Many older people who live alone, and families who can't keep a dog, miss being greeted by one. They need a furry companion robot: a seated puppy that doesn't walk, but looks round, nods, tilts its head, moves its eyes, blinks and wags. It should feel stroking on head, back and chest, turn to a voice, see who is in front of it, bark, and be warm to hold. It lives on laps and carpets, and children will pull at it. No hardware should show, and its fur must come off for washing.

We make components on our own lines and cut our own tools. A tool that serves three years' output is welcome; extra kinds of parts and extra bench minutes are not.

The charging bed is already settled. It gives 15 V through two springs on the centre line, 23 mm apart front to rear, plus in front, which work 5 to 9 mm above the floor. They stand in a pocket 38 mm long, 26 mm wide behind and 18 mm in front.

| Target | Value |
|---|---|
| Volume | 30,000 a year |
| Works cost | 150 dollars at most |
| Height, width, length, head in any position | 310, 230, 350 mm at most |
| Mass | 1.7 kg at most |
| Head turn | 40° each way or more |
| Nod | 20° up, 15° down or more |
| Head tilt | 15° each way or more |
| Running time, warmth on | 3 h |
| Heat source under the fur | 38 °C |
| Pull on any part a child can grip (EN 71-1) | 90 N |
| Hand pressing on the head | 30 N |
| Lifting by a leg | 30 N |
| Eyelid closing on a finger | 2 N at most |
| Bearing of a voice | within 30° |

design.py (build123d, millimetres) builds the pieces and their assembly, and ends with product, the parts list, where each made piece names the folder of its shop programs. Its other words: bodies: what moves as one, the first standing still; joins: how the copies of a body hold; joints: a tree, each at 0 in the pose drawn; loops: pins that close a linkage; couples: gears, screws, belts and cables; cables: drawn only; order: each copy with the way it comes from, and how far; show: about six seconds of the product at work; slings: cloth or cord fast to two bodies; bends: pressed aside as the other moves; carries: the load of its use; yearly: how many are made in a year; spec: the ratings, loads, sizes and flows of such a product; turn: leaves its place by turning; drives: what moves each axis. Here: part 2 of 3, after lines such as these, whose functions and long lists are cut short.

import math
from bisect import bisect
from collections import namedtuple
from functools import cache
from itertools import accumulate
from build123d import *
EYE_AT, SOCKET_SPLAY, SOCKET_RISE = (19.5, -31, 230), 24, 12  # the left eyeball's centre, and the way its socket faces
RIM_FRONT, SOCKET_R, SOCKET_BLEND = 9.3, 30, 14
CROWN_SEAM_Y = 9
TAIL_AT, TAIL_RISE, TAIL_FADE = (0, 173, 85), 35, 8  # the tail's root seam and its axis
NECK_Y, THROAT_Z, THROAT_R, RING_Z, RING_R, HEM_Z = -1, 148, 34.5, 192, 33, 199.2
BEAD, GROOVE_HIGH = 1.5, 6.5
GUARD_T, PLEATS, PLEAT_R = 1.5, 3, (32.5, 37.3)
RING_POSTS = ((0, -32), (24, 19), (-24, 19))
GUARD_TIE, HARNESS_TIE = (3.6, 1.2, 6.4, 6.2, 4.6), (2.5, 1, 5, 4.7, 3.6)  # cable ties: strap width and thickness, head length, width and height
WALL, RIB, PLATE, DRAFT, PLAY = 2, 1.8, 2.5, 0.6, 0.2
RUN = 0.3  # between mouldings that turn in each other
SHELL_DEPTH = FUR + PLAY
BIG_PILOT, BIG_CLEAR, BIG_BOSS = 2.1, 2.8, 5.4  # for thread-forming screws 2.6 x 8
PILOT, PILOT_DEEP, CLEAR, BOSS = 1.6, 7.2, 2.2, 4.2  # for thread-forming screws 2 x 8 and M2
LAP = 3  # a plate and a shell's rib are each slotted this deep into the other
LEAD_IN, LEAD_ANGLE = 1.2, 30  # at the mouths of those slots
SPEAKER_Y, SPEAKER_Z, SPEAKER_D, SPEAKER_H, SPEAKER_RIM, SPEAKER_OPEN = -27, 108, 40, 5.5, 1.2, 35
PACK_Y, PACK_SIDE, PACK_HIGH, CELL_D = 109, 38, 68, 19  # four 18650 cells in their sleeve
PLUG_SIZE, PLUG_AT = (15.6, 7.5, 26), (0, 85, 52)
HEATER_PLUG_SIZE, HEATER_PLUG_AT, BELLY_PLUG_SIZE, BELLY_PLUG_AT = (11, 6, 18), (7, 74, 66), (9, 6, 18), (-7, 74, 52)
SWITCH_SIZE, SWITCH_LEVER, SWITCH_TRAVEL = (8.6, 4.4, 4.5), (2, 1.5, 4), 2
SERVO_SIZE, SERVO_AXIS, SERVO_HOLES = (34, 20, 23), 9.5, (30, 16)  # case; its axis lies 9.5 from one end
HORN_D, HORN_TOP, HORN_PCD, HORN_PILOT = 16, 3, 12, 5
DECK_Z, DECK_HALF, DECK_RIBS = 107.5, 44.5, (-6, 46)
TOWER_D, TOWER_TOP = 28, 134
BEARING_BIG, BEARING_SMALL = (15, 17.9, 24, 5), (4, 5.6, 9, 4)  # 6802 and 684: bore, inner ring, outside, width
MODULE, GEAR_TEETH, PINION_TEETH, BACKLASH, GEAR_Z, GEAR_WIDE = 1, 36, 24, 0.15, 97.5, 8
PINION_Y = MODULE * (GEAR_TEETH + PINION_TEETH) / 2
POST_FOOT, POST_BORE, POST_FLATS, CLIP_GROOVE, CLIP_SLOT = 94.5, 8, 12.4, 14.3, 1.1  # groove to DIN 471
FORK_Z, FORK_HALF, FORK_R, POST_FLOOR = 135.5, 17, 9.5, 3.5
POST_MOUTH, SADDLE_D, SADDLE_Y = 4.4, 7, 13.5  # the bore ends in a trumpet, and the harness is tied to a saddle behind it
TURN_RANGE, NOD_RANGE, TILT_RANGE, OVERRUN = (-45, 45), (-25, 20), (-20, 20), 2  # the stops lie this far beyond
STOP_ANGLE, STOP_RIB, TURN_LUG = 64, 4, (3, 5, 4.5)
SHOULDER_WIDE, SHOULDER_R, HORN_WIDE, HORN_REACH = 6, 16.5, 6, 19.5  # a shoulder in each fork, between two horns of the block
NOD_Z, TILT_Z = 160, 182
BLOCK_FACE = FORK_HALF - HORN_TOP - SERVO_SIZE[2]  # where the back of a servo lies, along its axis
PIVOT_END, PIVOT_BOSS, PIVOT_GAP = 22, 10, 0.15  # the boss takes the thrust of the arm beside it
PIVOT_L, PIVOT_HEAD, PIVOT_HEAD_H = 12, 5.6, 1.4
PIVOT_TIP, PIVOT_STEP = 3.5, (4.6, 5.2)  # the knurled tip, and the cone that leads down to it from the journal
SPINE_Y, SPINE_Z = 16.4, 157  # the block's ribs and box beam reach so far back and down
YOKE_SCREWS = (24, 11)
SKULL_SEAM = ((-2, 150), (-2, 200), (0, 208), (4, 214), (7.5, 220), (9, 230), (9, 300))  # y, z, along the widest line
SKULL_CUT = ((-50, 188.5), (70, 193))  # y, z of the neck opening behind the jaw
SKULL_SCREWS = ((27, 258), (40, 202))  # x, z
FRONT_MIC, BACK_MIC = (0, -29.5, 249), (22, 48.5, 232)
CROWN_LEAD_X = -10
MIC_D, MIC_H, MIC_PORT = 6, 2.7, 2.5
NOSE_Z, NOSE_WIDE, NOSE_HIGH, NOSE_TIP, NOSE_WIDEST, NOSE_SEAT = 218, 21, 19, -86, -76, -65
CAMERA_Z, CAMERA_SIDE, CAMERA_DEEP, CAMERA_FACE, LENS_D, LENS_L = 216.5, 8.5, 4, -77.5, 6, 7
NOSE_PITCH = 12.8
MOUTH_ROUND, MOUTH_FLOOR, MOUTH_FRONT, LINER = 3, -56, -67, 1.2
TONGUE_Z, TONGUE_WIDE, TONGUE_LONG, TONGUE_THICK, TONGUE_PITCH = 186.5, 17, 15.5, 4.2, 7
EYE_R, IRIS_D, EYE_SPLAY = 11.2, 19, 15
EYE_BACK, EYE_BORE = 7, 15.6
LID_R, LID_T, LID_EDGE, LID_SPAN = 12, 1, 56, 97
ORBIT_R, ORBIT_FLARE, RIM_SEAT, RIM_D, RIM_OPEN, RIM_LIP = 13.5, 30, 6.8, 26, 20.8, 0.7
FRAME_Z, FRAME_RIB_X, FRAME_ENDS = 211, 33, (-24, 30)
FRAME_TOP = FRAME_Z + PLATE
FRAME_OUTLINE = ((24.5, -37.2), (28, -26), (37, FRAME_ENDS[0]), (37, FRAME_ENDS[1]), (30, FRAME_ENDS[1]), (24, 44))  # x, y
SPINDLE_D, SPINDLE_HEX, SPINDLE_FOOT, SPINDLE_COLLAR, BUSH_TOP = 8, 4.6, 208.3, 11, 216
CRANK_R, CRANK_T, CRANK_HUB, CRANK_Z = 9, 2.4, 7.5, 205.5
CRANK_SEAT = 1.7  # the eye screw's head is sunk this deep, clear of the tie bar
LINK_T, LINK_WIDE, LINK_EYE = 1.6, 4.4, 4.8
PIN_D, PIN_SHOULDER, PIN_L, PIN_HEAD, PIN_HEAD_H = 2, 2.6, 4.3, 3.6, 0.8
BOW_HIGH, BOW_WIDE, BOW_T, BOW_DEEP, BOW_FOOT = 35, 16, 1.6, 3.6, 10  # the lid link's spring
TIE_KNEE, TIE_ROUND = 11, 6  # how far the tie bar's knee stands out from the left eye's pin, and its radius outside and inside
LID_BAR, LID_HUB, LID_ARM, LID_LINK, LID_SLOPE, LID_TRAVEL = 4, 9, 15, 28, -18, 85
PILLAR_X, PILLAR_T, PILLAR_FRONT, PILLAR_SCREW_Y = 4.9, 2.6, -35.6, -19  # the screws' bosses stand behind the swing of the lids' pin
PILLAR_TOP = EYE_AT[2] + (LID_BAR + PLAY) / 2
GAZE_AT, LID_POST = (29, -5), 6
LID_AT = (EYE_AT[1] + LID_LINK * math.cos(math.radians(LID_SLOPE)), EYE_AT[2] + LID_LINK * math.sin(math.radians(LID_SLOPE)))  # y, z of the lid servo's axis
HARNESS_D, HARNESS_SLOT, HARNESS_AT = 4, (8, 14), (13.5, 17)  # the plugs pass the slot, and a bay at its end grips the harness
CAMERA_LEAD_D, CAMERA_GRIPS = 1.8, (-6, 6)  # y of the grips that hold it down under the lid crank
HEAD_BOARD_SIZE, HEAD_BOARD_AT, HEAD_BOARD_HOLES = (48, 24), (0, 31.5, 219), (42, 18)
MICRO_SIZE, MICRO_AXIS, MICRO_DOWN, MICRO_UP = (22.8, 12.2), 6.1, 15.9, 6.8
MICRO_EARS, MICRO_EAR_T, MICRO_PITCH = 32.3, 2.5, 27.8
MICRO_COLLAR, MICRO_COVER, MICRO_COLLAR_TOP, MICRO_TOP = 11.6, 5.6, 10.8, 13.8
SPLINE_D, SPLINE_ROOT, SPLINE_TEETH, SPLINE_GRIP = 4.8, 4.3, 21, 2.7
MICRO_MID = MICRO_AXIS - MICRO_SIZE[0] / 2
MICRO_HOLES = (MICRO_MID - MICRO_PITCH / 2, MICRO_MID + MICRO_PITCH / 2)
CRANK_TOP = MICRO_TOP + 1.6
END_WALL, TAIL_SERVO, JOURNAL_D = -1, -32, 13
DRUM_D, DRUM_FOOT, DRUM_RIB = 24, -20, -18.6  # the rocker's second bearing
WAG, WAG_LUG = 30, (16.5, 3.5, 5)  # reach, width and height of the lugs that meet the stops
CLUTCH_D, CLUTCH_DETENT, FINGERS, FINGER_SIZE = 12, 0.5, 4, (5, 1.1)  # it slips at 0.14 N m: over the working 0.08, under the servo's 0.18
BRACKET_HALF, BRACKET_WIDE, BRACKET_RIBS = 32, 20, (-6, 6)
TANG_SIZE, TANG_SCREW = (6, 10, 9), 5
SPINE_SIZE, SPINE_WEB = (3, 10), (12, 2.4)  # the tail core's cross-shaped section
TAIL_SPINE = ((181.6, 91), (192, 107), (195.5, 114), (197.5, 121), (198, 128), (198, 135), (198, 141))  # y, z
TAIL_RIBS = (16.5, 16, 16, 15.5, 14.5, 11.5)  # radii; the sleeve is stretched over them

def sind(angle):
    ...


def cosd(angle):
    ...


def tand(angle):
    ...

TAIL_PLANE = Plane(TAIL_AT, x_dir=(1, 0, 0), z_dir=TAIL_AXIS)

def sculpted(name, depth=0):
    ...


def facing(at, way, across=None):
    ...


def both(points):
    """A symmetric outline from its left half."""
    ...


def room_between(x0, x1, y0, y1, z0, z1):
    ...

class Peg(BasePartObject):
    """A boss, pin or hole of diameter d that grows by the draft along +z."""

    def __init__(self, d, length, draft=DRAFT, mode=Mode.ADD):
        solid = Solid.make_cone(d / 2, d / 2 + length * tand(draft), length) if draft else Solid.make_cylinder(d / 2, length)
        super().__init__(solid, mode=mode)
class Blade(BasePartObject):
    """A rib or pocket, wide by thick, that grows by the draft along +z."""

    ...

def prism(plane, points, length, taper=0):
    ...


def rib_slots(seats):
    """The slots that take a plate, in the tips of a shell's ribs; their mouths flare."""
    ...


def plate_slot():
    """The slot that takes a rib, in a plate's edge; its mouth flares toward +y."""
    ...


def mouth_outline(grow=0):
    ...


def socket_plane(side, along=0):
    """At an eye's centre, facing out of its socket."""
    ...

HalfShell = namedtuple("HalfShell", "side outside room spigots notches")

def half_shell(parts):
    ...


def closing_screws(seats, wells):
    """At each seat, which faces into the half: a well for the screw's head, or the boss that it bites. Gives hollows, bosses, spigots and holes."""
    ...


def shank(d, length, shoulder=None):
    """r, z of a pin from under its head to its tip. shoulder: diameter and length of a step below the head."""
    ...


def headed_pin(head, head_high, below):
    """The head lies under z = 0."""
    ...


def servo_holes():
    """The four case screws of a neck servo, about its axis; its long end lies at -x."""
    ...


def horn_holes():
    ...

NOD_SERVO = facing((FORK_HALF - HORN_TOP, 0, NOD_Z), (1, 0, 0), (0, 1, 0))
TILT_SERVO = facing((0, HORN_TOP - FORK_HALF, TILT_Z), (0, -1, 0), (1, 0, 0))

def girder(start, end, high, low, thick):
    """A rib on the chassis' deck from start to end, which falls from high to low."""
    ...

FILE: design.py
def make_chassis():
    _, _, seat, wide = BEARING_BIG
    top, front, rear = DECK_Z + PLATE, DECK_RIBS[0] - 4, DECK_RIBS[1] + 4
    with BuildPart() as chassis:
        with BuildSketch(Plane.XY.offset(DECK_Z)) as deck:
            Polygon(*both([(16, -TOWER_D / 2 - 3), (DECK_HALF, front), (DECK_HALF, rear), (16, rear + 7)]), align=None)
            fillet(deck.vertices(), 1.5)
            with Locations(*[Location((k * DECK_HALF, y), -90 * k) for k in (-1, 1) for y in DECK_RIBS]):
                add(plate_slot(), mode=Mode.SUBTRACT)
            with Locations((0, PINION_Y)):
                Circle(HORN_D / 2 + 0.6, mode=Mode.SUBTRACT)
            with Locations(*[(y, PINION_Y - x) for x, y in servo_holes()]):
                Circle(CLEAR / 2, mode=Mode.SUBTRACT)
            with Locations(*both([(26, 14), (19, 42)])):  # air passes here
                Circle(5, mode=Mode.SUBTRACT)
        extrude(amount=PLATE)
        with Locations(facing((0, 0, TOWER_TOP), (0, 0, -1))):
            Peg(TOWER_D, TOWER_TOP - top)
        tall, root, edge = TOWER_TOP - top, seat / 2 + 1, DECK_HALF - 2 * LAP - 2
        ray = lambda r, angle: (r * cosd(angle), r * sind(angle))
        for angle in (STOP_ANGLE, 180 - STOP_ANGLE, -STOP_ANGLE):  # those on the left stop the post's lug
            add(girder(ray(root, angle), ray(19, angle), tall, tall, STOP_RIB))
        x, y = ray(17, STOP_ANGLE)
        for side in (-1, 1):  # girders carry the tower's moment to all four slots
            add(girder((side * root, 0), (side * (DECK_HALF - 2), 0), tall - 4, 7, WALL))
            add(girder((side * x, y), (side * edge, DECK_RIBS[1] - 1), tall - 4, 7, WALL))
            add(girder((side * edge, front + 1), (side * edge, rear - 0.5), 8, 8, WALL))
        with Locations((0, 0, DECK_Z)):
            Peg(seat - 3, TOWER_TOP - DECK_Z, 1, Mode.SUBTRACT)
        with Locations(facing((0, 0, DECK_Z + wide), (0, 0, -1)), (0, 0, TOWER_TOP - wide)):  # seats of the 6802 bearings, with their lead-ins
            Peg(seat - 0.1, wide, mode=Mode.SUBTRACT)
            with Locations((0, 0, wide - 0.6)):
                Peg(seat - 0.2, 0.6, 45, Mode.SUBTRACT)
    return chassis.part


def gear_outline(teeth):
    """Involute teeth of 20 degrees, one of them along +x."""
    pitch = MODULE * teeth / 2
    base, tip, root = pitch * cosd(20), pitch + MODULE, pitch - 1.25 * MODULE
    involute = lambda r: math.tan(a := math.acos(min(base / r, 1))) - a
    half = lambda r: math.degrees((math.pi * MODULE - BACKLASH) / (4 * pitch) + involute(pitch) - involute(r))
    with BuildSketch() as outline:
        with BuildLine():
            for k in range(teeth):
                spot = lambda r, way, n=k: (r * cosd(360 * n / teeth + way * half(r)), r * sind(360 * n / teeth + way * half(r)))
                ThreePointArc(spot(root, -1), spot(pitch, -1), spot(tip, -1))
                Line(spot(tip, -1), spot(tip, 1))
                ThreePointArc(spot(tip, 1), spot(pitch, 1), spot(root, 1))
                Line(spot(root, 1), spot(root, -1, k + 1))
        make_face()
    return outline.sketch


def make_neck_gear():
    bore, ring, _, _ = BEARING_BIG
    with BuildPart() as gear:
        with BuildSketch(Plane.XY.offset(GEAR_Z)):
            add(gear_outline(GEAR_TEETH))
        extrude(amount=GEAR_WIDE)
        pocket = (GEAR_WIDE - PLATE) / 2
        for z in (GEAR_Z, GEAR_Z + GEAR_WIDE - pocket):  # leaves a web in the middle
            with BuildSketch(Plane.XY.offset(z)):
                Circle(MODULE * (GEAR_TEETH / 2 - 3.5))
                Circle(bore / 2 + WALL, mode=Mode.SUBTRACT)
            extrude(amount=pocket, mode=Mode.SUBTRACT)
        with Locations((0, 0, GEAR_Z + GEAR_WIDE)):  # meets the inner ring when the head is lifted
            Peg(ring - 0.3, DECK_Z - PLAY - GEAR_Z - GEAR_WIDE, 0)
        with BuildSketch(Plane.XY.offset(DECK_Z)):
            Circle(bore / 2 + 0.02)
            Rectangle(2 * bore, POST_FLATS + 0.02, mode=Mode.INTERSECT)
        extrude(amount=GEAR_Z - DECK_Z, taper=-DRAFT, mode=Mode.SUBTRACT)
    return gear.part


def make_neck_pinion():
    horn = DECK_Z + PLATE - HORN_TOP
    with BuildPart() as pinion:
        with BuildSketch(Plane.XY.offset(GEAR_Z)):
            add(gear_outline(PINION_TEETH), rotation=180 / PINION_TEETH)
        extrude(amount=GEAR_WIDE)
        with Locations((0, 0, GEAR_Z + GEAR_WIDE)):
            Peg(HORN_D + 1.4, horn - GEAR_Z - GEAR_WIDE, 0)
        with Locations((0, 0, horn)):
            Peg(HORN_PILOT - 0.1, 1, 0)
        with Locations(facing((0, 0, horn - PLATE), (0, 0, -1))):
            Peg(HORN_PCD + 4.6, GEAR_WIDE, 1, Mode.SUBTRACT)
        with Locations((0, 0, GEAR_Z)):
            with Locations((0, 0), *horn_holes()):
                Peg(CLEAR, DECK_Z + PLATE - GEAR_Z, 0, Mode.SUBTRACT)
    return pinion.part


def fork_holes():
    """What the side cores form in a fork whose axis is x: the horn's screw holes, and the seat of the bearing opposite."""
    _, _, seat, wide = BEARING_SMALL
    with BuildPart() as screws:
        with Locations(Plane.YZ.offset(FORK_HALF - 1)):
            with Locations(*horn_holes()):
                Peg(CLEAR, PLATE + 1.5, 0)
    with BuildPart() as bearing:
        with Locations(facing((wide - PIVOT_END, 0, 0), (-1, 0, 0))):
            Peg(seat - 0.04, wide, 0)
        with Locations(facing((0.4 - PIVOT_END, 0, 0), (-1, 0, 0))):
            Peg(seat - 0.04, 0.4, 45)
        with Locations(facing((1 - FORK_HALF, 0, 0), (-1, 0, 0))):
            Peg(seat - 1.6, 2, 0)
    return screws.part, bearing.part


def horn_corner():
    """The room that a servo's horn takes in a fork's corner seat."""
    return room_between(FORK_HALF - BEAD, FORK_HALF + 0.5, -1, HORN_D / 2 + 0.7, -HORN_D / 2 - 0.5, 1.3)


def fork(reach, thick=PLATE):
    """Two arms about the x axis, on a floor whose underside lies reach below it."""
    outer, floor = FORK_HALF + PLATE, thick - reach
    with BuildPart() as body:
        with BuildSketch(Plane.XZ) as section:
            Polygon(*both([(outer, -reach), (outer, FORK_R + 1), (FORK_HALF + LEAD_IN, FORK_R + 1), (FORK_HALF, FORK_R - 2), (FORK_HALF, floor + 2), (FORK_HALF - 2, floor)]), align=None)
        extrude(amount=FORK_R + 1, both=True, taper=DRAFT)
        with BuildSketch(Plane.YZ):
            Circle(FORK_R)
            Rectangle(2 * FORK_R, 2 * reach, align=(Align.CENTER, Align.MAX))
        extrude(amount=2 * outer, both=True, mode=Mode.INTERSECT)
        with Locations(facing((-PIVOT_END, 0, 0), (1, 0, 0))):
            Peg(BEARING_SMALL[2] + 2 * WALL, PIVOT_END - outer + 0.5, 0)
        add(room_between(BLOCK_FACE - PLATE - RUN, BLOCK_FACE + RUN, -SHOULDER_WIDE / 2, SHOULDER_WIDE / 2, floor - 1, -SHOULDER_R))  # the stop's shoulder
        seat, edge = HORN_D / 2 + 0.05, FORK_R - 0.1  # the horn's rim stops in this corner, in line with its screw holes
        add(prism(Plane.YZ.offset(FORK_HALF - BEAD), [(-3, -seat - RIB), (edge, -seat - RIB), (edge, 1.3), (seat + 0.6, 1.3), (seat, 0), (seat, -seat), (-3, -seat)], BEAD + 0.5))
        add(fork_holes(), mode=Mode.SUBTRACT)
    return body.part


def post_bore():
    with BuildPart() as bore:
        with Locations(facing((0, 0, FORK_Z + POST_FLOOR - POST_MOUTH), (0, 0, -1))):
            Peg(POST_BORE, FORK_Z + POST_FLOOR - POST_MOUTH - POST_FOOT)
    return bore.part


def post_mouth():
    """The trumpet that the harness leaves by."""
    r, top = POST_BORE / 2, FORK_Z + POST_FLOOR
    with BuildPart() as mouth:
        with BuildSketch(Plane.XZ):
            with Locations((0, top - POST_MOUTH)):
                Rectangle(r + POST_MOUTH, POST_MOUTH + 1, align=Align.MIN)
            with Locations((r + POST_MOUTH, top - POST_MOUTH)):
                Circle(POST_MOUTH, mode=Mode.SUBTRACT)
        revolve(axis=Axis.Z)
    return mouth.part


SADDLE = facing((0, SADDLE_Y, FORK_Z + POST_FLOOR + HARNESS_D - SADDLE_D / 2), (0, -1, 0), (1, 0, 0))  # the middle of harness and saddle together


def make_neck_post():
    bore, ring, _, _ = BEARING_BIG
    with BuildPart() as post:
        add(Pos(0, 0, NOD_Z) * fork(NOD_Z - FORK_Z, POST_FLOOR))
        with Locations((FORK_HALF + PLATE - WALL, 0, FORK_Z - TURN_LUG[2])):
            Blade(*TURN_LUG[:2], TURN_LUG[2] + 0.5, 0)
        with BuildSketch(Plane.XZ):
            r, groove = (bore - 0.08) / 2, CLIP_GROOVE / 2  # it slips through both inner rings
            Polygon((0, POST_FOOT), (r - 0.5, POST_FOOT), (r, POST_FOOT + 0.5), (r, GEAR_Z - CLIP_SLOT), (groove, GEAR_Z - CLIP_SLOT), (groove, GEAR_Z), (r, GEAR_Z),
                    (r, TOWER_TOP), (ring / 2 - 0.15, TOWER_TOP), (ring / 2 - 0.15, FORK_Z + 0.5), (0, FORK_Z + 0.5), align=None)
        revolve(axis=Axis.Z)
        with Locations(*[(0, k * (POST_FLATS / 2 + 1), POST_FOOT) for k in (-1, 1)]):  # flats that drive the gear
            Blade(bore, 2, DECK_Z + PLAY - POST_FOOT, 0, Mode.SUBTRACT)
        with BuildPart():
            with Locations(SADDLE.offset(-3)):
                Peg(SADDLE_D - 0.06, SADDLE_Y + 4 - FORK_R)
            split(bisect_by=facing((0, FORK_R, FORK_Z + POST_FLOOR - 0.1), (0, tand(DRAFT), 1)), keep=Keep.BOTTOM)
        add([post_bore(), post_mouth()], mode=Mode.SUBTRACT)
    return post.part


def stop_horns(travel):
    """Two bars from an axis toward -y, which meet a fork's shoulder just beyond each end of the travel."""
    with BuildSketch() as horns:
        for side, end in ((1, travel[0]), (-1, travel[1])):
            with Locations(Rot(0, 0, side * OVERRUN - end) * Pos(side * (SHOULDER_WIDE + HORN_WIDE) / 2, -HORN_REACH / 2)):
                RectangleRounded(HORN_WIDE, HORN_REACH, 0.6)
    return horns.sketch


def make_neck_block():
    """It joins the backs of the nod and tilt servos, and carries a pivot and a pair of stops behind each. Three ribs and a box beam take the head's moment from the upper cheek to the lower."""
    long, wide, _ = SERVO_SIZE
    shelf, back, side = (NOD_Z + TILT_Z) / 2, -BLOCK_FACE + PLATE, SERVO_AXIS + 0.4 + PLATE
    top, foot = TILT_Z + wide / 2 + 0.5, NOD_Z - wide / 2 - 0.5
    with BuildPart() as block:
        with BuildSketch(Plane.YZ.offset(-back)) as cheek:
            Polygon((SERVO_AXIS - long - 0.5, foot), (back, foot), (SPINE_Y + 1, SPINE_Z), (SPINE_Y + 1, shelf + 0.3), (SERVO_AXIS - long - 0.5, shelf + 0.3), align=None)
            fillet(cheek.vertices().group_by(Axis.Y)[0], 2)
            with Locations((0, NOD_Z)):
                add(stop_horns(NOD_RANGE))
        extrude(amount=PLATE)
        with BuildSketch(Plane.YZ.offset(BLOCK_FACE)):  # shelf between the servos, and the box beam behind the lower one
            Polygon((-12, shelf - 0.9), (SERVO_AXIS + 0.1, shelf - 0.9), (SERVO_AXIS + 0.1, SPINE_Z), (SPINE_Y + 1, SPINE_Z), (SPINE_Y + 1, shelf + 2), (-12, shelf + 2), align=None)
        extrude(amount=side - BLOCK_FACE, taper=DRAFT)
        with Locations(*[facing((0, y, shelf + 0.9), (0, k * tand(DRAFT), 1), (1, 0, 0)) for y, k in ((-BLOCK_FACE, -1), (back, 1))]):
            Blade(80, 80, 5, 0, Mode.SUBTRACT)
        with Locations(facing((BLOCK_FACE, (SERVO_AXIS + SPINE_Y + 1.1) / 2, (SPINE_Z + shelf + 0.3) / 2), (1, 0, 0), (0, 1, 0))):
            Blade(SPINE_Y + 0.9 - SERVO_AXIS - 2 * PLATE, shelf + 0.3 - SPINE_Z - 2 * PLATE, side - BLOCK_FACE, mode=Mode.SUBTRACT)
        with BuildSketch(Plane.XZ.offset(-back)) as cheek:
            Polygon((SERVO_AXIS - long - 0.5, shelf + 0.3), (side - PLAY, shelf + 0.3), (side - PLAY, top), (SERVO_AXIS - long - 0.5, top), align=None)
            fillet(cheek.vertices().group_by(Axis.Y)[-1].sort_by(Axis.X)[0], 2)
            with Locations(Pos(0, TILT_Z) * Rot(0, 0, 180)):
                add(stop_horns(TILT_RANGE))
        extrude(amount=PLATE)
        for x, high in ((BLOCK_FACE - PLATE / 2, top - 1), (0, TILT_Z), (side - PLATE / 2 - 0.3, top - 1)):
            with Locations(facing((x, SPINE_Y, (shelf + high) / 2), (0, -1, 0), (1, 0, 0))):
                Blade(PLATE - 0.1, high - shelf, SPINE_Y - back)
        with Locations(facing((-6.5, SPINE_Y - 1, TILT_Z), (0, -1, 0), (1, 0, 0))):  # ties the ribs, and the cheek's free end
            Blade(34, WALL, SPINE_Y - 1 - back)
        for servo in (NOD_SERVO, TILT_SERVO):
            with Locations(servo.offset(HORN_TOP - 2 * FORK_HALF + PIVOT_GAP)):
                Peg(PIVOT_BOSS - 1, 0.5, 45)  # lead-in
                with Locations((0, 0, 0.5)):
                    Peg(PIVOT_BOSS, FORK_HALF - PIVOT_GAP - 0.5 - back)
                Peg(PIVOT_TIP - 0.04, PIVOT_L - PIVOT_END - PLAY + FORK_HALF - PIVOT_GAP, 0, Mode.SUBTRACT)
                Peg(PIVOT_TIP + 0.5, 0.3, -45, Mode.SUBTRACT)
            with Locations(servo.offset(-SERVO_SIZE[2] - PLATE)):
                with Locations(*servo_holes()):
                    Peg(CLEAR, PLATE, 0, Mode.SUBTRACT)
    return block.part


PIVOT_SHANK = [*[((BEARING_SMALL[0] - 0.03) / 2, z) for z in (0, PIVOT_STEP[0])], (PIVOT_TIP / 2, PIVOT_STEP[1]), *shank(PIVOT_TIP, PIVOT_L)[1:]]


def make_pivot_pin():
    """Its journal slips into a 684 bearing. Its knurled tip is thinner, so that it passes the bearing, and is pressed to the floor of its hole in the block."""
    return headed_pin(PIVOT_HEAD, PIVOT_HEAD_H, PIVOT_SHANK)


YOKE = facing((0, 0, TILT_Z), (0, 0, -1), (0, -1, 0))


def make_head_yoke():
    """In its own frame, which is upside down."""
    reach = FRAME_Z - TILT_Z
    with BuildPart() as yoke:
        add(fork(reach - 0.3))
        with Locations((0, 0, -reach)):
            Blade(2 * FORK_HALF, 2 * FORK_R - 1, 1, 0)  # flat seat for the eye frame
        with Locations((0, 0, -reach - 2)):
            Peg(BOSS, 2, 0)  # pilot
            with GridLocations(*YOKE_SCREWS, 2, 2):
                Peg(BIG_CLEAR, 2.3 + PLATE, 0, Mode.SUBTRACT)
    return yoke.part


# ================================================================ Head
def side_of_seam(way):
    return prism(Plane.YZ.offset(-90), [*SKULL_SEAM, (way * 110, SKULL_SEAM[-1][1]), (way * 110, SKULL_SEAM[0][1])], 180)


def under_skull():
    (y0, z0), (y1, z1) = SKULL_CUT
    return prism(Plane.YZ.offset(-90), [(y0, z0), (y1, z1), (y1, 140), (y0, 140)], 180)


def seam_y(z):
    (y0, z0), (y1, z1) = next(pair for pair in zip(SKULL_SEAM, SKULL_SEAM[1:]) if pair[1][1] >= z)
    return y0 + (y1 - y0) * (z - z0) / (z1 - z0)


def microphone_seats(way):
    x, y, z = BACK_MIC if way > 0 else FRONT_MIC
    return [facing((k * x, y, z), (0, way, 0), (1, 0, 0)) for k in ((-1, 1) if x else (1,))]


@cache
def skull_half(way):
    """The parts of the front half (way -1) or the back half (way 1)."""
    out = lambda x, y, z: facing((x, y, z), (0, way, 0), (1, 0, 0))
    hollows, bosses, spigots, holes = closing_screws([out(x, seam_y(z), z) for x, z in both(SKULL_SCREWS)], way > 0)
    ribs = [out(x, FRAME_ENDS[way > 0] - way * 2 * LAP, FRAME_Z + PLATE / 2) for x in (-FRAME_RIB_X, FRAME_RIB_X)]
    mics = microphone_seats(way)
    with BuildPart() as limits:
        add(side_of_seam(way))
        add(under_skull(), mode=Mode.SUBTRACT)
    with BuildPart() as outside:
        add(sculpted("skull", SHELL_DEPTH) & limits.part)
        add(hollows, mode=Mode.SUBTRACT)
        if way < 0:
            for side in (-1, 1):  # each orbit ends in a flat seat for its rim
                with Locations(socket_plane(side, RIM_SEAT)):
                    with Locations(Rot(180, 0, 0)):
                        Peg(RIM_D - 0.4, RIM_SEAT + 0.5, ORBIT_FLARE)
                    Peg(RIM_D + 0.4, 12, ORBIT_FLARE, Mode.SUBTRACT)
            with Locations(out(0, NOSE_SEAT + 2 * PLAY, NOSE_Z)):
                Blade(40, 26, 12, 5, Mode.SUBTRACT)
            with Locations(*[out(k * NOSE_PITCH / 2, NOSE_SEAT + 1, CAMERA_Z) for k in (-1, 1)]):  # pads under the nose's bosses
                Peg(BIG_BOSS, 1, -5)
            with BuildSketch(Plane.XZ.offset(-MOUTH_FLOOR)):
                add(mouth_outline(PLAY / 2))
            extrude(amount=12, taper=-1, mode=Mode.SUBTRACT)
            with Locations(*[out(k * TONGUE_PITCH / 2, MOUTH_FLOOR + 0.5, TONGUE_Z) for k in (-1, 1)]):  # the tongue bears on these, through the liner
                Peg(BOSS, LINER + 0.5, -1)
    with BuildPart() as inside:
        add(bosses)
        with Locations(*ribs):
            Blade(RIB, 8, 25)
        with Locations(*[seat.offset(-MIC_H) for seat in mics]):
            Peg(MIC_D + 2.4, 10)
        if way < 0:
            with Locations(socket_plane(-1, RIM_SEAT - 1.8), socket_plane(1, RIM_SEAT - 1.8)):
                Peg(RIM_D + 2.4, 12, ORBIT_FLARE)
            with Locations(out(0, NOSE_SEAT + WALL, NOSE_Z)):
                Blade(40, 26, 12)
            with BuildSketch(Plane.XZ.offset(-MOUTH_FLOOR - 1.6)):
                add(mouth_outline(1.7))
            extrude(amount=14, taper=-1)
    with BuildPart() as room:
        add(sculpted("skull", SHELL_DEPTH + WALL) & limits.part)
        add(inside.part, mode=Mode.SUBTRACT)
    with BuildPart() as notches:
        add(holes)
        add(rib_slots(ribs))
        with Locations(*[seat.offset(-MIC_H - 1) for seat in mics]):
            Peg(MIC_D + 0.05, MIC_H + 1, 0)
            Peg(MIC_PORT, 12, 0)
        with Locations((CROWN_LEAD_X, CROWN_SEAM_Y, 266)):  # for the crown cloth's lead
            Peg(3, 10, 0)
        if way < 0:
            for side in (-1, 1):
                with Locations(facing((side * EYE_AT[0], *EYE_AT[1:]), (0, 1, 0))):
                    Sphere(ORBIT_R, arc_size2=0, align=(Align.CENTER, Align.CENTER, Align.MAX))
                    Peg(2 * ORBIT_R, 12)
            with Locations(*[out(k * NOSE_PITCH / 2, NOSE_SEAT + WALL + 1, CAMERA_Z) for k in (-1, 1)], *[out(k * TONGUE_PITCH / 2, MOUTH_FLOOR + 3, TONGUE_Z) for k in (-1, 1)]):
                Peg(CLEAR, 4.5, 0)
            with Locations(out(0, NOSE_SEAT + WALL + 1, CAMERA_Z)):  # the camera's plug passes here
                Blade(4.2, 8.5, 4, 0)
    return HalfShell(limits.part, outside.part, room.part, spigots, notches.part)


def make_skull_front():
    return half_shell(skull_half(-1))


def make_skull_back():
    return half_shell(skull_half(1))


def dome(wide, high, base, widest, tip, z):
    """A blunt oval along -y, which narrows with draft from its base to the place where its tip begins to round."""
    rows = [(base + (widest - base) * k / 3, 1 + 2 * tand(3) * (base - widest) * (1 - k / 3) / high) for k in range(3) if base != widest]
    rows += [(widest + (tip - widest) * sind(a), cosd(a)) for a in (0, 15, 30, 45, 58, 70, 80, 87)]
    with BuildPart() as body:
        for y, size in rows:
            with BuildSketch(Plane.XZ.offset(-y)):
                with Locations((0, z)):
                    Ellipse(wide * size / 2, high * size / 2)
        loft()
    return body.part


def lens_hole():
    with BuildPart() as hole:
        with Locations(facing((0, CAMERA_FACE + 1, CAMERA_Z), (0, -1, 0))):
            Peg(LENS_D + 0.4, 11, -1)
    return hole.part


def nose_room():
    with BuildPart() as room:
        add(dome(NOSE_WIDE - 2 * WALL, NOSE_HIGH - 2 * WALL, NOSE_SEAT, NOSE_WIDEST, NOSE_TIP + WALL, NOSE_Z))
        with Locations(*[facing((k * NOSE_PITCH / 2, NOSE_SEAT, CAMERA_Z), (0, -1, 0), (1, 0, 0)) for k in (-1, 1)]):
            Peg(BOSS - 0.3, 20, mode=Mode.SUBTRACT)
        with Locations(*[facing((k * (NOSE_PITCH / 2 + 2.5), NOSE_SEAT, CAMERA_Z), (0, -1, 0), (1, 0, 0)) for k in (-1, 1)]):  # webs to the wall
            Blade(4, 2.6, 20, 1, Mode.SUBTRACT)
        with Locations(*[facing((k * NOSE_PITCH / 2, NOSE_SEAT, CAMERA_Z), (0, -1, 0)) for k in (-1, 1)]):
            Peg(PILOT, PILOT_DEEP, 0)
        with Locations(facing((0, CAMERA_FACE, CAMERA_Z), (0, -1, 0), (1, 0, 0))):  # the camera seats on this rib
            Blade(1.2, NOSE_HIGH, 9, 1, Mode.SUBTRACT)
    return room.part


def make_nose():
    with BuildPart() as nose:
        add(dome(NOSE_WIDE, NOSE_HIGH, NOSE_SEAT, NOSE_WIDEST, NOSE_TIP, NOSE_Z))
        add(nose_room(), mode=Mode.SUBTRACT)
        add(lens_hole(), mode=Mode.SUBTRACT)
    return nose.part


def make_mouth_liner():
    deep = MOUTH_FLOOR - MOUTH_FRONT
    with BuildPart() as liner:
        with BuildSketch(Plane.XZ.offset(-MOUTH_FLOOR)):
            add(mouth_outline())
        extrude(amount=deep, taper=-1)
        with BuildSketch(Plane.XZ.offset(LINER - MOUTH_FLOOR)):
            add(mouth_outline(-LINER))
        extrude(amount=deep, taper=-1, mode=Mode.SUBTRACT)
        with Locations(*[facing((k * TONGUE_PITCH / 2, MOUTH_FLOOR, TONGUE_Z), (0, -1, 0)) for k in (-1, 1)]):
            Peg(BOSS, LINER, 0, Mode.SUBTRACT)
    return liner.part


def make_tongue():
    root = MOUTH_FLOOR - LINER
    with BuildPart() as tongue:
        add(dome(TONGUE_WIDE, TONGUE_THICK, root, root - TONGUE_LONG / 3, root - TONGUE_LONG, TONGUE_Z))
        with Locations(*[facing((k * TONGUE_PITCH / 2, root, TONGUE_Z), (0, -1, 0)) for k in (-1, 1)]):
            Peg(PILOT, 6, 0, Mode.SUBTRACT)
    return tongue.part


# ================================================================ Eyes
IRIS_SEAT = math.sqrt(EYE_R**2 - IRIS_D**2 / 4)  # from the eye's centre
GAZE_SERVO = facing((*GAZE_AT, CRANK_Z + CRANK_TOP), (0, 0, -1), (0, -1, 0))

LID_SERVO = facing((-CRANK_TOP, *LID_AT), (1, 0, 0), (0, -1, 0))
LID_ROOT = EYE_AT[0] - LID_R - 0.05  # where the bar ends and a lid begins
LID_PIN = (CRANK_R * cosd(LID_ARM), CRANK_R * sind(LID_ARM))  # y, z from the lids' axis and from their servo's


def make_eye_rim():
    """It frames an eye, and the coat's bound opening closes round it; z runs out of the socket."""
    with BuildPart() as rim:
        with BuildSketch(Plane.XZ) as section:
            inner = math.sqrt(ORBIT_R**2 - RIM_SEAT**2)
            Polygon((inner, RIM_SEAT), (RIM_D / 2, RIM_SEAT), (RIM_D / 2, RIM_FRONT), (RIM_OPEN / 2, RIM_FRONT), (RIM_OPEN / 2, RIM_FRONT - RIM_LIP), align=None)
            fillet(section.vertices().group_by(Axis.Y)[-1], 0.6)
        revolve(axis=Axis.Z)
    return rim.part


def make_eyeball():
    """About its centre, looking along -y."""
    foot = SPINDLE_FOOT - EYE_AT[2]
    with BuildPart() as ball:
        Sphere(EYE_R)
        add(room_between(-EYE_R, EYE_R, -IRIS_SEAT, EYE_BACK, -EYE_R, EYE_R), mode=Mode.INTERSECT)
        with Locations((0, 0, BUSH_TOP + PLAY / 2 - EYE_AT[2])):
            Peg(SPINDLE_COLLAR, 4.6, 0)
        with Locations((0, 0, FRAME_Z - PLAY / 2 - EYE_AT[2])):
            Peg(SPINDLE_D - 0.8, 0.4, 45)  # lead-in
            with Locations((0, 0, 0.4)):
                Peg(SPINDLE_D, BUSH_TOP - FRAME_Z + 1, 0)
        with BuildSketch(Plane.XY.offset(foot)):
            RegularPolygon(SPINDLE_HEX / 2, 6, major_radius=False)
        extrude(amount=FRAME_Z - SPINDLE_FOOT)
        with Locations((0, 0, foot)):
            Peg(PILOT, PILOT_DEEP + 0.3, 0, Mode.SUBTRACT)
        with Locations(*[facing((0, 0, -EYE_R), way) for way in ((0, 1, 0), (0, -1, 0))]):  # cores the spindle's collar
            Peg(PLATE, SPINDLE_D, mode=Mode.SUBTRACT)
        with Locations(facing((0, -IRIS_SEAT, 0), (0, 1, 0))):
            Peg(EYE_BORE, 2 * EYE_R, mode=Mode.SUBTRACT)
    return ball.part


def make_iris():
    """A polished cap with a spigot; z runs out of the eye from its centre."""
    inner, bore = EYE_R - 1.6, EYE_BORE / 2 - 0.03
    with BuildPart() as iris:
        with BuildSketch(Plane.XZ):
            with BuildLine():
                shoulder = math.sqrt(inner**2 - (bore - 1.2) ** 2)
                RadiusArc((0, EYE_R), (IRIS_D / 2, IRIS_SEAT), EYE_R)
                Polyline((IRIS_D / 2, IRIS_SEAT), (bore, IRIS_SEAT), (bore, IRIS_SEAT - 1.6), (bore - 0.4, IRIS_SEAT - 2), (bore - 1.2, IRIS_SEAT - 2), (bore - 1.2, shoulder))
                RadiusArc((0, inner), (bore - 1.2, shoulder), inner)
                Line((0, inner), (0, EYE_R))
            make_face()
        revolve(axis=Axis.Z)
    return iris.part


def make_eyelids():
    """Both lids on one bar, about the middle of their axis."""
    outer, collar = LID_R + LID_T, PILLAR_X + PILLAR_T / 2 + 0.15
    with BuildPart() as lids:
        with Locations((-EYE_AT[0], 0, 0), (EYE_AT[0], 0, 0)):
            Sphere(outer, rotation=(0, 90, 0))
        with BuildSketch(Plane.YZ):
            Polygon((0, 0), *[(-3 * outer * cosd(a), 3 * outer * sind(a)) for a in (LID_EDGE + LID_SPAN, LID_EDGE)], align=None)
        extrude(amount=EYE_AT[0] + LID_R - 1.5, both=True, mode=Mode.INTERSECT)
        Box(2 * LID_ROOT - 0.5, 4 * outer, 4 * outer, mode=Mode.SUBTRACT)
        with Locations(Plane.YZ.offset(-collar)):
            Peg(LID_BAR, 2 * collar, 0)
        with Locations(Plane.YZ.offset(collar), Plane.YZ.offset(-LID_ROOT)):
            Peg(LID_HUB, LID_ROOT - collar, 0)
        with Locations((-EYE_AT[0], 0, 0), (EYE_AT[0], 0, 0)):
            Sphere(LID_R, rotation=(0, 90, 0), mode=Mode.SUBTRACT)
        with BuildSketch(Plane.YZ.offset(-CRANK_T)):  # arm
            with Locations((LID_PIN[0] / 2, LID_PIN[1] / 2)):
                SlotCenterToCenter(CRANK_R, LINK_WIDE, rotation=LID_ARM)
            with Locations(LID_PIN):
                Circle(PIN_D / 2 - 0.03, mode=Mode.SUBTRACT)
        extrude(amount=CRANK_T)
    return lids.part


def make_lid_keeper():
    """It closes both pillars over the lids' bar."""
    with BuildPart() as keeper:
        with BuildSketch(Plane.XY.offset(PILLAR_TOP)):
            with Locations(*both([(PILLAR_X, (PILLAR_FRONT + PILLAR_SCREW_Y) / 2)])):
                Rectangle(PILLAR_T, PILLAR_SCREW_Y - PILLAR_FRONT)
            with Locations((0, PILLAR_FRONT + 0.6)):
                Rectangle(2 * PILLAR_X, 1.2)
            with Locations(*both([(PILLAR_X, PILLAR_SCREW_Y)])):
                Circle(BOSS / 2)
                Circle(CLEAR / 2, mode=Mode.SUBTRACT)
        extrude(amount=LINK_T)
    return keeper.part


def link_eyes(*points):
    with BuildSketch() as eyes:
        with Locations(*points):
            Circle(LINK_EYE / 2)
    with BuildSketch() as holes:
        with Locations(*points):
            Circle((PIN_SHOULDER + PLAY) / 2)
    return eyes.sketch, holes.sketch


def make_lid_link():
    """Its bow is a spring of 0.09 N/mm: a finger under a lid feels 1.7 N at most, and the servo runs on to the end of its stroke."""
    eyes, holes = link_eyes((0, 0), (LID_LINK, 0))
    r, foot = BOW_WIDE / 2, LID_LINK - BOW_WIDE
    with BuildPart() as bar:
        with BuildSketch() as outline:
            with BuildLine():
                FilletPolyline((0, 0), (foot, 0), (foot, BOW_HIGH - r), radius=r / 2)
                ThreePointArc((foot, BOW_HIGH - r), (foot + r, BOW_HIGH), (LID_LINK, BOW_HIGH - r))
                Line((LID_LINK, BOW_HIGH - r), (LID_LINK, 0))
                offset(amount=BOW_T / 2)
            make_face()
            add(eyes)
            add(holes, mode=Mode.SUBTRACT)
        extrude(amount=LINK_T)
        with BuildSketch():  # the bow is deeper than its feet, which pass between the pillars
            add(outline.sketch)
            with Locations((0, BOW_FOOT)):
                Rectangle(2 * LID_LINK, BOW_HIGH, align=Align.MIN, mode=Mode.INTERSECT)
        extrude(amount=BOW_DEEP)
    return bar.part


GAZE_PIVOTS = ((-EYE_AT[0], EYE_AT[1]), EYE_AT[:2], GAZE_AT)


def make_tie_bar():
    """The servo bends it about the left eye's pin, so both legs widen toward that knee: outward, clear of the eye's screw and the ring's post."""
    eyes, holes = link_eyes(*GAZE_PIVOTS)
    right, left, servo = (Vector(pivot) for pivot in GAZE_PIVOTS)
    front_leg, side_leg = (right - left).normalized(), (servo - left).normalized()
    inward, ahead, aside = (front_leg + side_leg).normalized(), Vector(0, -LINK_WIDE / 2), Vector(side_leg.Y, -side_leg.X) * LINK_WIDE / 2
    knee, hollow = left - inward * TIE_KNEE, left + inward * LINK_WIDE / 2 / inward.Y
    with BuildPart() as bar:
        with BuildSketch() as outline:
            Polygon(right + ahead, knee, servo + aside, servo - aside, hollow, right - ahead, align=None)
            fillet([outline.vertices().sort_by_distance(corner)[0] for corner in (knee, hollow)], TIE_ROUND)
            add(eyes)
            add(holes, mode=Mode.SUBTRACT)
        extrude(amount=LINK_T)
    return bar.part


def crank_arm():
    with BuildSketch() as arm:
        with Locations((CRANK_R / 2, 0)):
            SlotCenterToCenter(CRANK_R, LINK_WIDE)
        Circle(CRANK_HUB / 2)
        with Locations((CRANK_R, 0)):
            Circle(PIN_D / 2 - 0.03, mode=Mode.SUBTRACT)
    return arm.sketch


def make_eye_crank():
    """Its twelve-point socket takes either eye at its splay."""
    with BuildPart() as crank:
        extrude(crank_arm(), amount=CRANK_T)
        Peg(SPINDLE_COLLAR, FRAME_Z - PLAY / 2 - CRANK_Z, -DRAFT)
        with BuildSketch(Plane.XY.offset(SPINDLE_FOOT - CRANK_Z)):
            for turn in (-EYE_SPLAY, EYE_SPLAY):
                RegularPolygon(SPINDLE_HEX / 2 + 0.02, 6, major_radius=False, rotation=90 + turn)
        extrude(amount=FRAME_Z - SPINDLE_FOOT, mode=Mode.SUBTRACT)
        Peg(BOSS, CRANK_SEAT, 0, Mode.SUBTRACT)
        Peg(CLEAR, SPINDLE_FOOT - CRANK_Z, 0, Mode.SUBTRACT)
    return crank.part


def spline_outline(tight=0):
    with BuildSketch() as outline:
        radii = [(SPLINE_D - tight) / 2, (SPLINE_ROOT - tight) / 2] * SPLINE_TEETH
        Polygon(*[(r * cosd(180 * k / SPLINE_TEETH), r * sind(180 * k / SPLINE_TEETH)) for k, r in enumerate(radii)], align=None)
    return outline.sketch


def make_servo_crank():
    """In a micro servo's frame."""
    with BuildPart() as crank:
        with BuildSketch(Plane.XY.offset(CRANK_TOP - CRANK_T)):
            add(crank_arm())
        extrude(amount=CRANK_T)
        with Locations((0, 0, MICRO_TOP - SPLINE_GRIP)):
            Peg(CRANK_HUB, SPLINE_GRIP, 0)
            Peg(CLEAR, 5, 0, Mode.SUBTRACT)
        with BuildSketch(Plane.XY.offset(MICRO_TOP - SPLINE_GRIP)):  # 21-tooth servo spline, 4.8
            add(spline_outline())
        extrude(amount=SPLINE_GRIP, mode=Mode.SUBTRACT)
    return crank.part


def lid_servo_pilots():
    with BuildPart() as pilots:
        with Locations(LID_SERVO.offset(MICRO_EAR_T - 1)):
            with Locations(*[(x, 0) for x in MICRO_HOLES]):
                Peg(PILOT, LID_POST + 2, 0)
    return pilots.part


def make_eye_frame():
    down = lambda x, y, z: facing((x, y, z), (0, 0, -1), (1, 0, 0))
    x0, y0, z0 = HEAD_BOARD_AT
    gaze_seat = GAZE_SERVO.origin.Z - MICRO_EAR_T
    posts = [down(GAZE_AT[0], GAZE_AT[1] - x, gaze_seat) for x in MICRO_HOLES]
    board = [down(x0 + i * HEAD_BOARD_HOLES[0] / 2, y0 + k * HEAD_BOARD_HOLES[1] / 2, z0) for i in (-1, 1) for k in (-1, 1)]
    pillars = [down(k * PILLAR_X, PILLAR_SCREW_Y, PILLAR_TOP) for k in (-1, 1)]
    with BuildPart() as frame:
        with BuildSketch(Plane.XY.offset(FRAME_Z)) as deck:
            Polygon(*both(FRAME_OUTLINE), align=None)
            fillet(deck.vertices(), 1)
            with Locations(*[Location((k * FRAME_RIB_X, y), 180 * (y < 0)) for k in (-1, 1) for y in FRAME_ENDS]):
                add(plate_slot(), mode=Mode.SUBTRACT)
            with Locations(*RING_POSTS):
                Circle(CLEAR / 2, mode=Mode.SUBTRACT)
            with Locations((GAZE_AT[0], GAZE_AT[1] + 1.7)):
                SlotCenterToCenter(3.4, MICRO_COLLAR + 0.8, rotation=90, mode=Mode.SUBTRACT)
            with Locations((HARNESS_AT[0], HARNESS_AT[1] - HARNESS_D / 2 - HARNESS_SLOT[1] / 2)):
                RectangleRounded(*HARNESS_SLOT, 2, mode=Mode.SUBTRACT)
            with Locations((HARNESS_AT[0], HARNESS_AT[1] - HARNESS_D / 2)):
                SlotCenterToCenter(HARNESS_D + 1, HARNESS_D, rotation=90, mode=Mode.SUBTRACT)
            Circle(BOSS / 2 + 0.05, mode=Mode.SUBTRACT)
        extrude(amount=PLATE)
        with Locations(*[down(x, y, BUSH_TOP) for x, y in GAZE_PIVOTS[:2]]):
            Peg(SPINDLE_D + 3.4, BUSH_TOP - FRAME_TOP, 2)
            with Locations((0, -11.5, 0.1)):  # a rib behind each bush takes a push on the eye
                Blade(PLATE, 13, BUSH_TOP - FRAME_TOP)
            Peg(SPINDLE_D + PLAY + 0.05, BUSH_TOP - FRAME_Z, -DRAFT, Mode.SUBTRACT)
        with Locations(*[down(k * (CAMERA_LEAD_D + 1.2) / 2, y, FRAME_TOP + PLATE) for k in (-1, 1) for y in CAMERA_GRIPS]):
            Blade(1.2, 4, PLATE, 1)
        with Locations(down(0, 0, FRAME_TOP + 3)):
            with GridLocations(*YOKE_SCREWS[::-1], 2, 2):
                Peg(BIG_BOSS, 3)
                Peg(BIG_PILOT + 0.05, 3 + PLATE, -DRAFT, Mode.SUBTRACT)
        with Locations(*[down(k * PILLAR_X, (PILLAR_FRONT + PILLAR_SCREW_Y) / 2, PILLAR_TOP) for k in (-1, 1)]):
            Blade(PILLAR_T, PILLAR_SCREW_Y - PILLAR_FRONT - 0.4, PILLAR_TOP - FRAME_TOP)
        with BuildSketch(Plane.YZ):  # bearings of the lids' bar
            with Locations((EYE_AT[1], EYE_AT[2] + 2)):
                SlotCenterToCenter(4, LID_BAR + PLAY, rotation=90)
        extrude(amount=2 * PILLAR_X, both=True, mode=Mode.SUBTRACT)
        for seat in posts + board + pillars:
            with Locations(seat):
                Peg(BOSS, seat.origin.Z - FRAME_TOP)
                Peg(PILOT + 0.05, PILOT_DEEP if seat in pillars else seat.origin.Z - FRAME_Z, -DRAFT, Mode.SUBTRACT)
        with Locations(*[down(MICRO_EAR_T - CRANK_TOP + LID_POST / 2 + 0.08, LID_AT[0] - x, LID_AT[1] + 3.5) for x in MICRO_HOLES]):  # posts of the lid servo, whose screws come from the frame's open side
            Blade(LID_POST, BOSS - 0.1, LID_AT[1] + 3.5 - FRAME_TOP)
        add(lid_servo_pilots(), mode=Mode.SUBTRACT)
    return frame.part


LINK_SHANK = shank(PIN_D, PIN_L, (PIN_SHOULDER, PIN_L - CRANK_T))


def make_link_pin():
    """Pressed home to its shoulder, it leaves the link 0.3 of play."""
    return headed_pin(PIN_HEAD, PIN_HEAD_H, LINK_SHANK)


# ================================================================ Tail, in the tail's frame
def make_tail_bracket():
    """The servo's top comes through it from the inner side, so that its lead stays clear."""
    seat = TAIL_SERVO + MICRO_EAR_T
    with BuildPart() as bracket:
        with BuildSketch(Plane.XY.offset(seat)):
            RectangleRounded(2 * BRACKET_HALF, BRACKET_WIDE, 1.5)
            with Locations(*[Location((k * BRACKET_HALF, t), -90 * k) for k in (-1, 1) for t in BRACKET_RIBS]):
                add(plate_slot(), mode=Mode.SUBTRACT)
        extrude(amount=PLATE)
        with Locations(*[facing((x, 0, seat + PLATE + 3), (0, 0, -1)) for x in MICRO_HOLES]):
            Peg(BOSS, 3, 1)
            Peg(PILOT, 3 + PLATE, 0, Mode.SUBTRACT)
        with Locations(*[facing((0, k * (BRACKET_WIDE - RIB - 1) / 2, seat + PLATE + 3), (0, 0, -1), (1, 0, 0)) for k in (-1, 1)]):
            Blade(2 * BRACKET_HALF - 4 * LAP - 2, RIB - 0.4, 3, 2)
        with Locations((MICRO_MID, 0, seat)):
            Blade(MICRO_SIZE[0] + 0.3, MICRO_SIZE[1] + 0.3, 3 + PLATE, 1, Mode.SUBTRACT)
    return bracket.part


def detents(apex, high):
    """Right-angled ridges or grooves that point at the axis, as a sketch."""
    with BuildSketch() as vees:
        with PolarLocations(apex, FINGERS):
            Polygon((0, 0), (high, -high), (high, high), align=None)
    return vees.sketch


def make_tail_clutch():
    """In its servo's frame. The rocker's fingers lie in its grooves; a twisted tail lifts them out, and they drop back at the next wag."""
    foot = MICRO_TOP - SPLINE_GRIP
    with BuildPart() as clutch:
        with Locations((0, 0, foot)):
            Peg(CLUTCH_D, CRANK_TOP - foot, 0)
        chamfer(clutch.edges().sort_by(Axis.Z)[-1], 0.4)
        with BuildSketch(Plane.XY.offset(foot)):
            add(detents(CLUTCH_D / 2 - CLUTCH_DETENT, 2 * CLUTCH_DETENT))
            Circle(CLEAR / 2)
        extrude(amount=CRANK_TOP - foot, mode=Mode.SUBTRACT)
        with BuildSketch(Plane.XY.offset(foot)):  # 21-tooth servo spline, 4.8
            add(spline_outline())
        extrude(amount=SPLINE_GRIP, mode=Mode.SUBTRACT)
    return clutch.part


def tang_pilot():
    with BuildPart() as pilot:
        with Locations(facing((-TANG_SIZE[0], 0, TANG_SCREW), (1, 0, 0))):
            Peg(PILOT, 2 * TANG_SIZE[0], 0)
    return pilot.part


def make_tail_rocker():
    """Its drum runs in a rib of the torso and its journal in the end wall, so that the servo gives torque only; two lugs meet the torso's stops."""
    flange, apex = END_WALL - WALL - PLAY, CLUTCH_D / 2 - CLUTCH_DETENT - 0.04
    deep, face, seat = flange - WALL - DRUM_FOOT, CLUTCH_D / 2 + RUN, TAIL_SERVO + CRANK_TOP + RUN
    with BuildPart() as rocker:
        with Locations((0, 0, DRUM_FOOT)):
            Peg(DRUM_D - 0.05, flange - DRUM_FOOT)
        with Locations((0, 0, flange - WAG_LUG[2])):
            Blade(2 * WAG_LUG[0] - 0.2, WAG_LUG[1] - 0.1, WAG_LUG[2])
        with Locations(facing((0, 0, flange - WALL), (0, 0, -1))):
            Peg(DRUM_D - 2 * WALL, deep, mode=Mode.SUBTRACT)
        with Locations((0, 0, DRUM_FOOT)):
            with PolarLocations(face + FINGER_SIZE[1] / 2, FINGERS):
                Blade(*FINGER_SIZE[::-1], deep)
        with BuildSketch(Plane.XY.offset(DRUM_FOOT)):
            add(detents(apex, face - apex + 0.1))
        extrude(amount=deep, taper=-DRAFT)
        with Locations((0, 0, seat)):  # it is pushed on the clutch as far as these ribs
            with PolarLocations((DRUM_D + JOURNAL_D) / 4 - WALL + 2 * PLAY, FINGERS, 45):
                Blade((DRUM_D - JOURNAL_D) / 2 + PLAY, RIB - 0.6, flange - WALL - seat)
        with Locations((0, 0, flange)):
            Peg(JOURNAL_D, END_WALL + PLAY - flange, 0)
        add(tang_socket())
        with Locations(facing((0, 0, END_WALL - WALL + PLAY), (0, 0, -1))):
            Peg(JOURNAL_D - 2 * WALL, WALL + 2 * PLAY, mode=Mode.SUBTRACT)
        with Locations(*[(0, k * (TANG_SIZE[1] / 2 - 2.4), 1) for k in (-1, 1)]):  # cores the tang
            Blade(TANG_SIZE[0] - 2 * RIB, 1.5, TANG_SIZE[2], mode=Mode.SUBTRACT)
        add(tang_pilot(), mode=Mode.SUBTRACT)
    return rocker.part


def tang_socket():
    with BuildPart() as socket:
        with Locations(facing((0, 0, TANG_SIZE[2]), (0, 0, -1), (1, 0, 0))):
            Blade(*TANG_SIZE[:2], TANG_SIZE[2] - END_WALL - PLAY)
    return socket.part


TAIL_HUB = (TANG_SIZE[0] + 2 * WALL, TANG_SIZE[1] + 2 * WALL, TANG_SIZE[2] + 3)


def make_tail_core():
    """A stiff spine of cross-shaped section; its hub bears on the torso's end wall when the tail is pushed."""
    spine, up = [TAIL_PLANE.to_local_coords(Vector(0, y, z)) for y, z in TAIL_SPINE], (0, -cosd(TAIL_RISE), sind(TAIL_RISE))
    foot = END_WALL + PLAY
    with BuildPart() as core:
        with BuildSketch(Plane.YZ):
            with Locations((0, (TAIL_HUB[2] + foot) / 2)):
                RectangleRounded(TAIL_HUB[1], TAIL_HUB[2] - foot, 1)
        extrude(amount=TAIL_HUB[0] / 2, both=True, taper=1)
        for a, b in zip(spine, spine[1:]):
            for (wide, thick), taper in ((SPINE_SIZE, 0), (SPINE_WEB, 1)):
                with BuildSketch(Plane.YZ):
                    with Locations(((a.Y + b.Y) / 2, (a.Z + b.Z) / 2)):
                        Rectangle((b - a).length + 1, thick, rotation=math.degrees(math.atan2(b.Z - a.Z, b.Y - a.Y)))
                extrude(amount=wide / 2, both=True, taper=taper)
        for at, radius in zip(spine[1:], TAIL_RIBS):  # level ribs that fill the sleeve
            with BuildSketch(facing(at, (1, 0, 0), up)):
                Polygon((-1.5, 0), (1.5, 0), (0.8, radius), (-0.8, radius), align=None)
            revolve(axis=Axis(at, up))
        add(tang_socket(), mode=Mode.SUBTRACT)
        with Locations(Plane.YZ):
            with Locations((0, TANG_SCREW, 0)):
                Peg(CLEAR, TAIL_HUB[0], 0, Mode.SUBTRACT)
            with Locations((0, TANG_SCREW, -TAIL_HUB[0])):
                Peg(PILOT, TAIL_HUB[0], 0, Mode.SUBTRACT)
    return core.part


# ================================================================ Bought parts
def pan_screw(d, length, head, high, point):
    with BuildPart() as screw:
        with BuildSketch(Plane.XZ) as outline:
            Polygon((0, -length), (d / 2 - point * 0.45, -length), (d / 2, point - length), (d / 2, 0), (head / 2, 0), (head / 2, high), (0, high), align=None)
            fillet(outline.vertices().group_by(Axis.Y)[-1].sort_by(Axis.X)[-1], high / 2)
        revolve(axis=Axis.Z)
        with Locations((0, 0, high)):  # cross recess
            Box(d, d / 4, high, mode=Mode.SUBTRACT)
            Box(d / 4, d, high, mode=Mode.SUBTRACT)
    return screw.part


def make_shell_screw():
    return pan_screw(2.6, 8, 4.9, 2.16, 2.08)


def make_small_screw():
    return pan_screw(2, 8, 3.8, 1.66, 1.6)


def make_servo_screw():
    return pan_screw(2, 5, 4, 1.6, 0.24)


def make_case_screw():
    return pan_screw(2, 7, 3.8, 1.66, 1.6)


def ring(inner, outer, wide):
    with BuildPart() as part:
        Peg(outer, wide, 0)
        Peg(inner, wide, 0, Mode.SUBTRACT)
    return part.part


def cable_tie(d, size):
    """Closed round the z axis, with its head toward +y."""
    wide, thick, head_long, head_wide, head_high = size
    with BuildPart() as tie:
        with Locations((0, 0, -wide / 2)):
            add(ring(d, d + 2 * thick, wide))
        with Locations((0, (d + head_high + thick) / 2, 0)):
            Box(head_long, head_high - thick / 2, head_wide)
    return tie.part


def make_throat_tie():
    return cable_tie(2 * (THROAT_R + GUARD_T), GUARD_TIE)


def make_ring_tie():
    return cable_tie(2 * (RING_R + GUARD_T), GUARD_TIE)


def make_harness_tie():
    return cable_tie(SADDLE_D, HARNESS_TIE)


def inner_ring(size):
    return ring(size[0], size[1], size[3])


def outer_ring(size):
    """With its balls and shields."""
    with BuildPart() as part:
        add(ring(size[1] + 0.4, size[2], size[3]))
        chamfer(part.edges().filter_by(GeomType.CIRCLE).group_by(SortBy.RADIUS)[-1], 0.3)
    return part.part


def make_post_bearing_inner():
    return inner_ring(BEARING_BIG)


def make_post_bearing_outer():
    return outer_ring(BEARING_BIG)


def make_fork_bearing_inner():
    return inner_ring(BEARING_SMALL)


def make_fork_bearing_outer():
    return outer_ring(BEARING_SMALL)


def make_circlip():
    inner, lug, back, gap, eye = CLIP_GROOVE / 2, 3.6, 2.2, 3.3, 3.4  # DIN 471, 15 x 1
    with BuildPart() as clip:
        with BuildSketch():
            with Locations((0, 0.2 * back)):
                Circle(inner + 0.8 * back)
            with Locations(*both([((gap + eye) / 2, -0.6 * inner)])):
                Rectangle(eye, inner + lug, align=(Align.CENTER, Align.MAX))
            Circle(inner + lug, mode=Mode.INTERSECT)
            Circle(inner, mode=Mode.SUBTRACT)
            Rectangle(gap, inner + 2 * lug, align=(Align.CENTER, Align.MAX), mode=Mode.SUBTRACT)
            with Locations(*both([((gap + eye) / 2, -inner - 1.3)])):
                Circle(0.85, mode=Mode.SUBTRACT)
        extrude(amount=1)
    return clip.part


def make_neck_servo_case():
    """Its face lies on z = 0, about the output's axis."""
    long, wide, deep = SERVO_SIZE
    with BuildPart() as case:
        with BuildSketch():
            with Locations((SERVO_AXIS - long / 2, 0)):
                RectangleRounded(long, wide, 2)
        extrude(amount=-deep)
        with Locations((0, 0, -4)):
            Peg(6.1, 4, 0, Mode.SUBTRACT)
        for z in (-deep, -5):
            with Locations(*[(x, y, z) for x, y in servo_holes()]):
                Peg(PILOT, 5, 0, Mode.SUBTRACT)
        with Locations((SERVO_AXIS - long, 0, -deep / 2)):  # sockets of the bus, in and out
            Box(6, 9, 10, mode=Mode.SUBTRACT)
    return case.part


def make_neck_servo_horn():
    with BuildPart() as horn:
        with Locations((0, 0, -3.9)):
            Peg(6, 4.2, 0)
        with Locations((0, 0, 0.3)):
            Peg(HORN_D, HORN_TOP - 0.3, 0)
            with Locations(*horn_holes()):
                Peg(2, HORN_TOP, 0, Mode.SUBTRACT)
        with Locations((0, 0, HORN_TOP - 1.5)):
            Peg(HORN_PILOT, 1.5, 0, Mode.SUBTRACT)
    return horn.part


def make_micro_servo_case():
    with BuildPart() as case:
        with BuildSketch(Plane.XY.offset(-MICRO_DOWN)):
            with Locations((MICRO_MID, 0)):
                RectangleRounded(*MICRO_SIZE, 0.6)
        extrude(amount=MICRO_DOWN + MICRO_UP)
        with BuildSketch():
            with Locations((MICRO_MID, 0)):
                RectangleRounded(MICRO_EARS, MICRO_SIZE[1], 1)
            with Locations(*[(x, 0) for x in MICRO_HOLES]):
                Circle(CLEAR / 2, mode=Mode.SUBTRACT)
        extrude(amount=MICRO_EAR_T)
        with Locations((0, 0, MICRO_UP)):
            Peg(MICRO_COLLAR, MICRO_COLLAR_TOP - MICRO_UP, 0)
            with Locations((-MICRO_COLLAR / 2 - 0.8, 0)):
                Peg(MICRO_COVER, MICRO_COLLAR_TOP - MICRO_UP, 0)
        with Locations((0, 0, MICRO_COLLAR_TOP - 2.1)):
            Peg(SPLINE_D + 0.1, 2.1, 0, Mode.SUBTRACT)
        with Locations((MICRO_AXIS, 0, 4 - MICRO_DOWN)):  # where the lead comes out
            Box(3, 3.9, 1.7, mode=Mode.SUBTRACT)
    return case.part


def make_micro_servo_output():
    with BuildPart() as output:
        with Locations((0, 0, MICRO_COLLAR_TOP - 2)):
            Peg(SPLINE_D, 2.1, 0)
        with BuildSketch(Plane.XY.offset(MICRO_COLLAR_TOP)):
            add(spline_outline())
        extrude(amount=MICRO_TOP - MICRO_COLLAR_TOP)
        with Locations((0, 0, MICRO_TOP - 4)):
            Peg(2, 4, 0, Mode.SUBTRACT)
    return output.part


def make_battery():
    with BuildPart() as pack:
        with BuildSketch():
            RectangleRounded(PACK_SIDE, PACK_SIDE, CELL_D / 2)
        extrude(amount=PACK_HIGH)
        fillet(pack.edges().filter_by(Plane.XY), 1.5)
    return pack.part


def inline_plug(size):
    """Plug and socket, mated, along z."""
    with BuildPart() as pair:
        Blade(*size, 0)
        fillet(pair.edges().filter_by(Axis.Z), 0.8)
    return pair.part


def make_battery_plug():
    return inline_plug(PLUG_SIZE)


def make_heater_plug():
    return inline_plug(HEATER_PLUG_SIZE)


def make_belly_plug():
    return inline_plug(BELLY_PLUG_SIZE)


def make_speaker():
    """Its rim lies on z = 0, and it sounds to +z."""
    r, opening = SPEAKER_D / 2, SPEAKER_OPEN / 2
    with BuildPart() as speaker:
        with BuildSketch(Plane.XZ):
            Polygon((0, -SPEAKER_H), (8.5, -SPEAKER_H), (8.5, -3.5), (opening - 1, -3.5), (opening - 0.4, -SPEAKER_RIM), (r, -SPEAKER_RIM), (r, 0), (opening, 0), (opening, -0.5), (14, -0.5), (6, -2.2), (3, -1.1), (0, -0.7), align=None)
        revolve(axis=Axis.Z)
        with Locations((0, -12.4, -3.9)):  # terminals
            Box(6.5, 7, 0.8)
    return speaker.part


def make_microphone():
    """Its front lies on z = 0, and it hears from +z."""
    with BuildPart() as capsule:
        with Locations((0, 0, -MIC_H)):
            Peg(MIC_D, MIC_H, 0)
        fillet(capsule.edges().filter_by(GeomType.CIRCLE), 0.25)
        with Locations((-1.1, 0, -MIC_H - 0.2), (1.1, 0, -MIC_H - 0.2)):
            Peg(1.3, 0.2, 0)
    return capsule.part


def make_camera():
    """Its shoulder lies on z = 0, and it looks along +z."""
    with BuildPart() as camera:
        with Locations((0, 0, -CAMERA_DEEP)):
            Blade(CAMERA_SIDE, CAMERA_SIDE, CAMERA_DEEP, 0)
        Peg(LENS_D, LENS_L, 0)
        with Locations((0, 0, LENS_L - 0.6)):
            Peg(2.5, 0.6, 60, Mode.SUBTRACT)
    return camera.part


def make_switch_body():
    """Its face lies on z = 0, and the lever points to -z."""
    with BuildPart() as body:
        Blade(*SWITCH_SIZE, 0)
        Blade(SWITCH_LEVER[0] + SWITCH_TRAVEL + 0.04, SWITCH_LEVER[1] + PLAY, 1, 0, Mode.SUBTRACT)
        with Locations((0, 0, SWITCH_SIZE[2])):
            with GridLocations(2, 0, 3, 1):
                Blade(0.6, 0.4, 3.2, 0)
    return body.part


def make_switch_lever():
    with BuildPart() as lever:
        with Locations((-SWITCH_TRAVEL / 2, 0, -SWITCH_LEVER[2])):
            Blade(*SWITCH_LEVER[:2], SWITCH_LEVER[2] + 0.95, 0)
    return lever.part
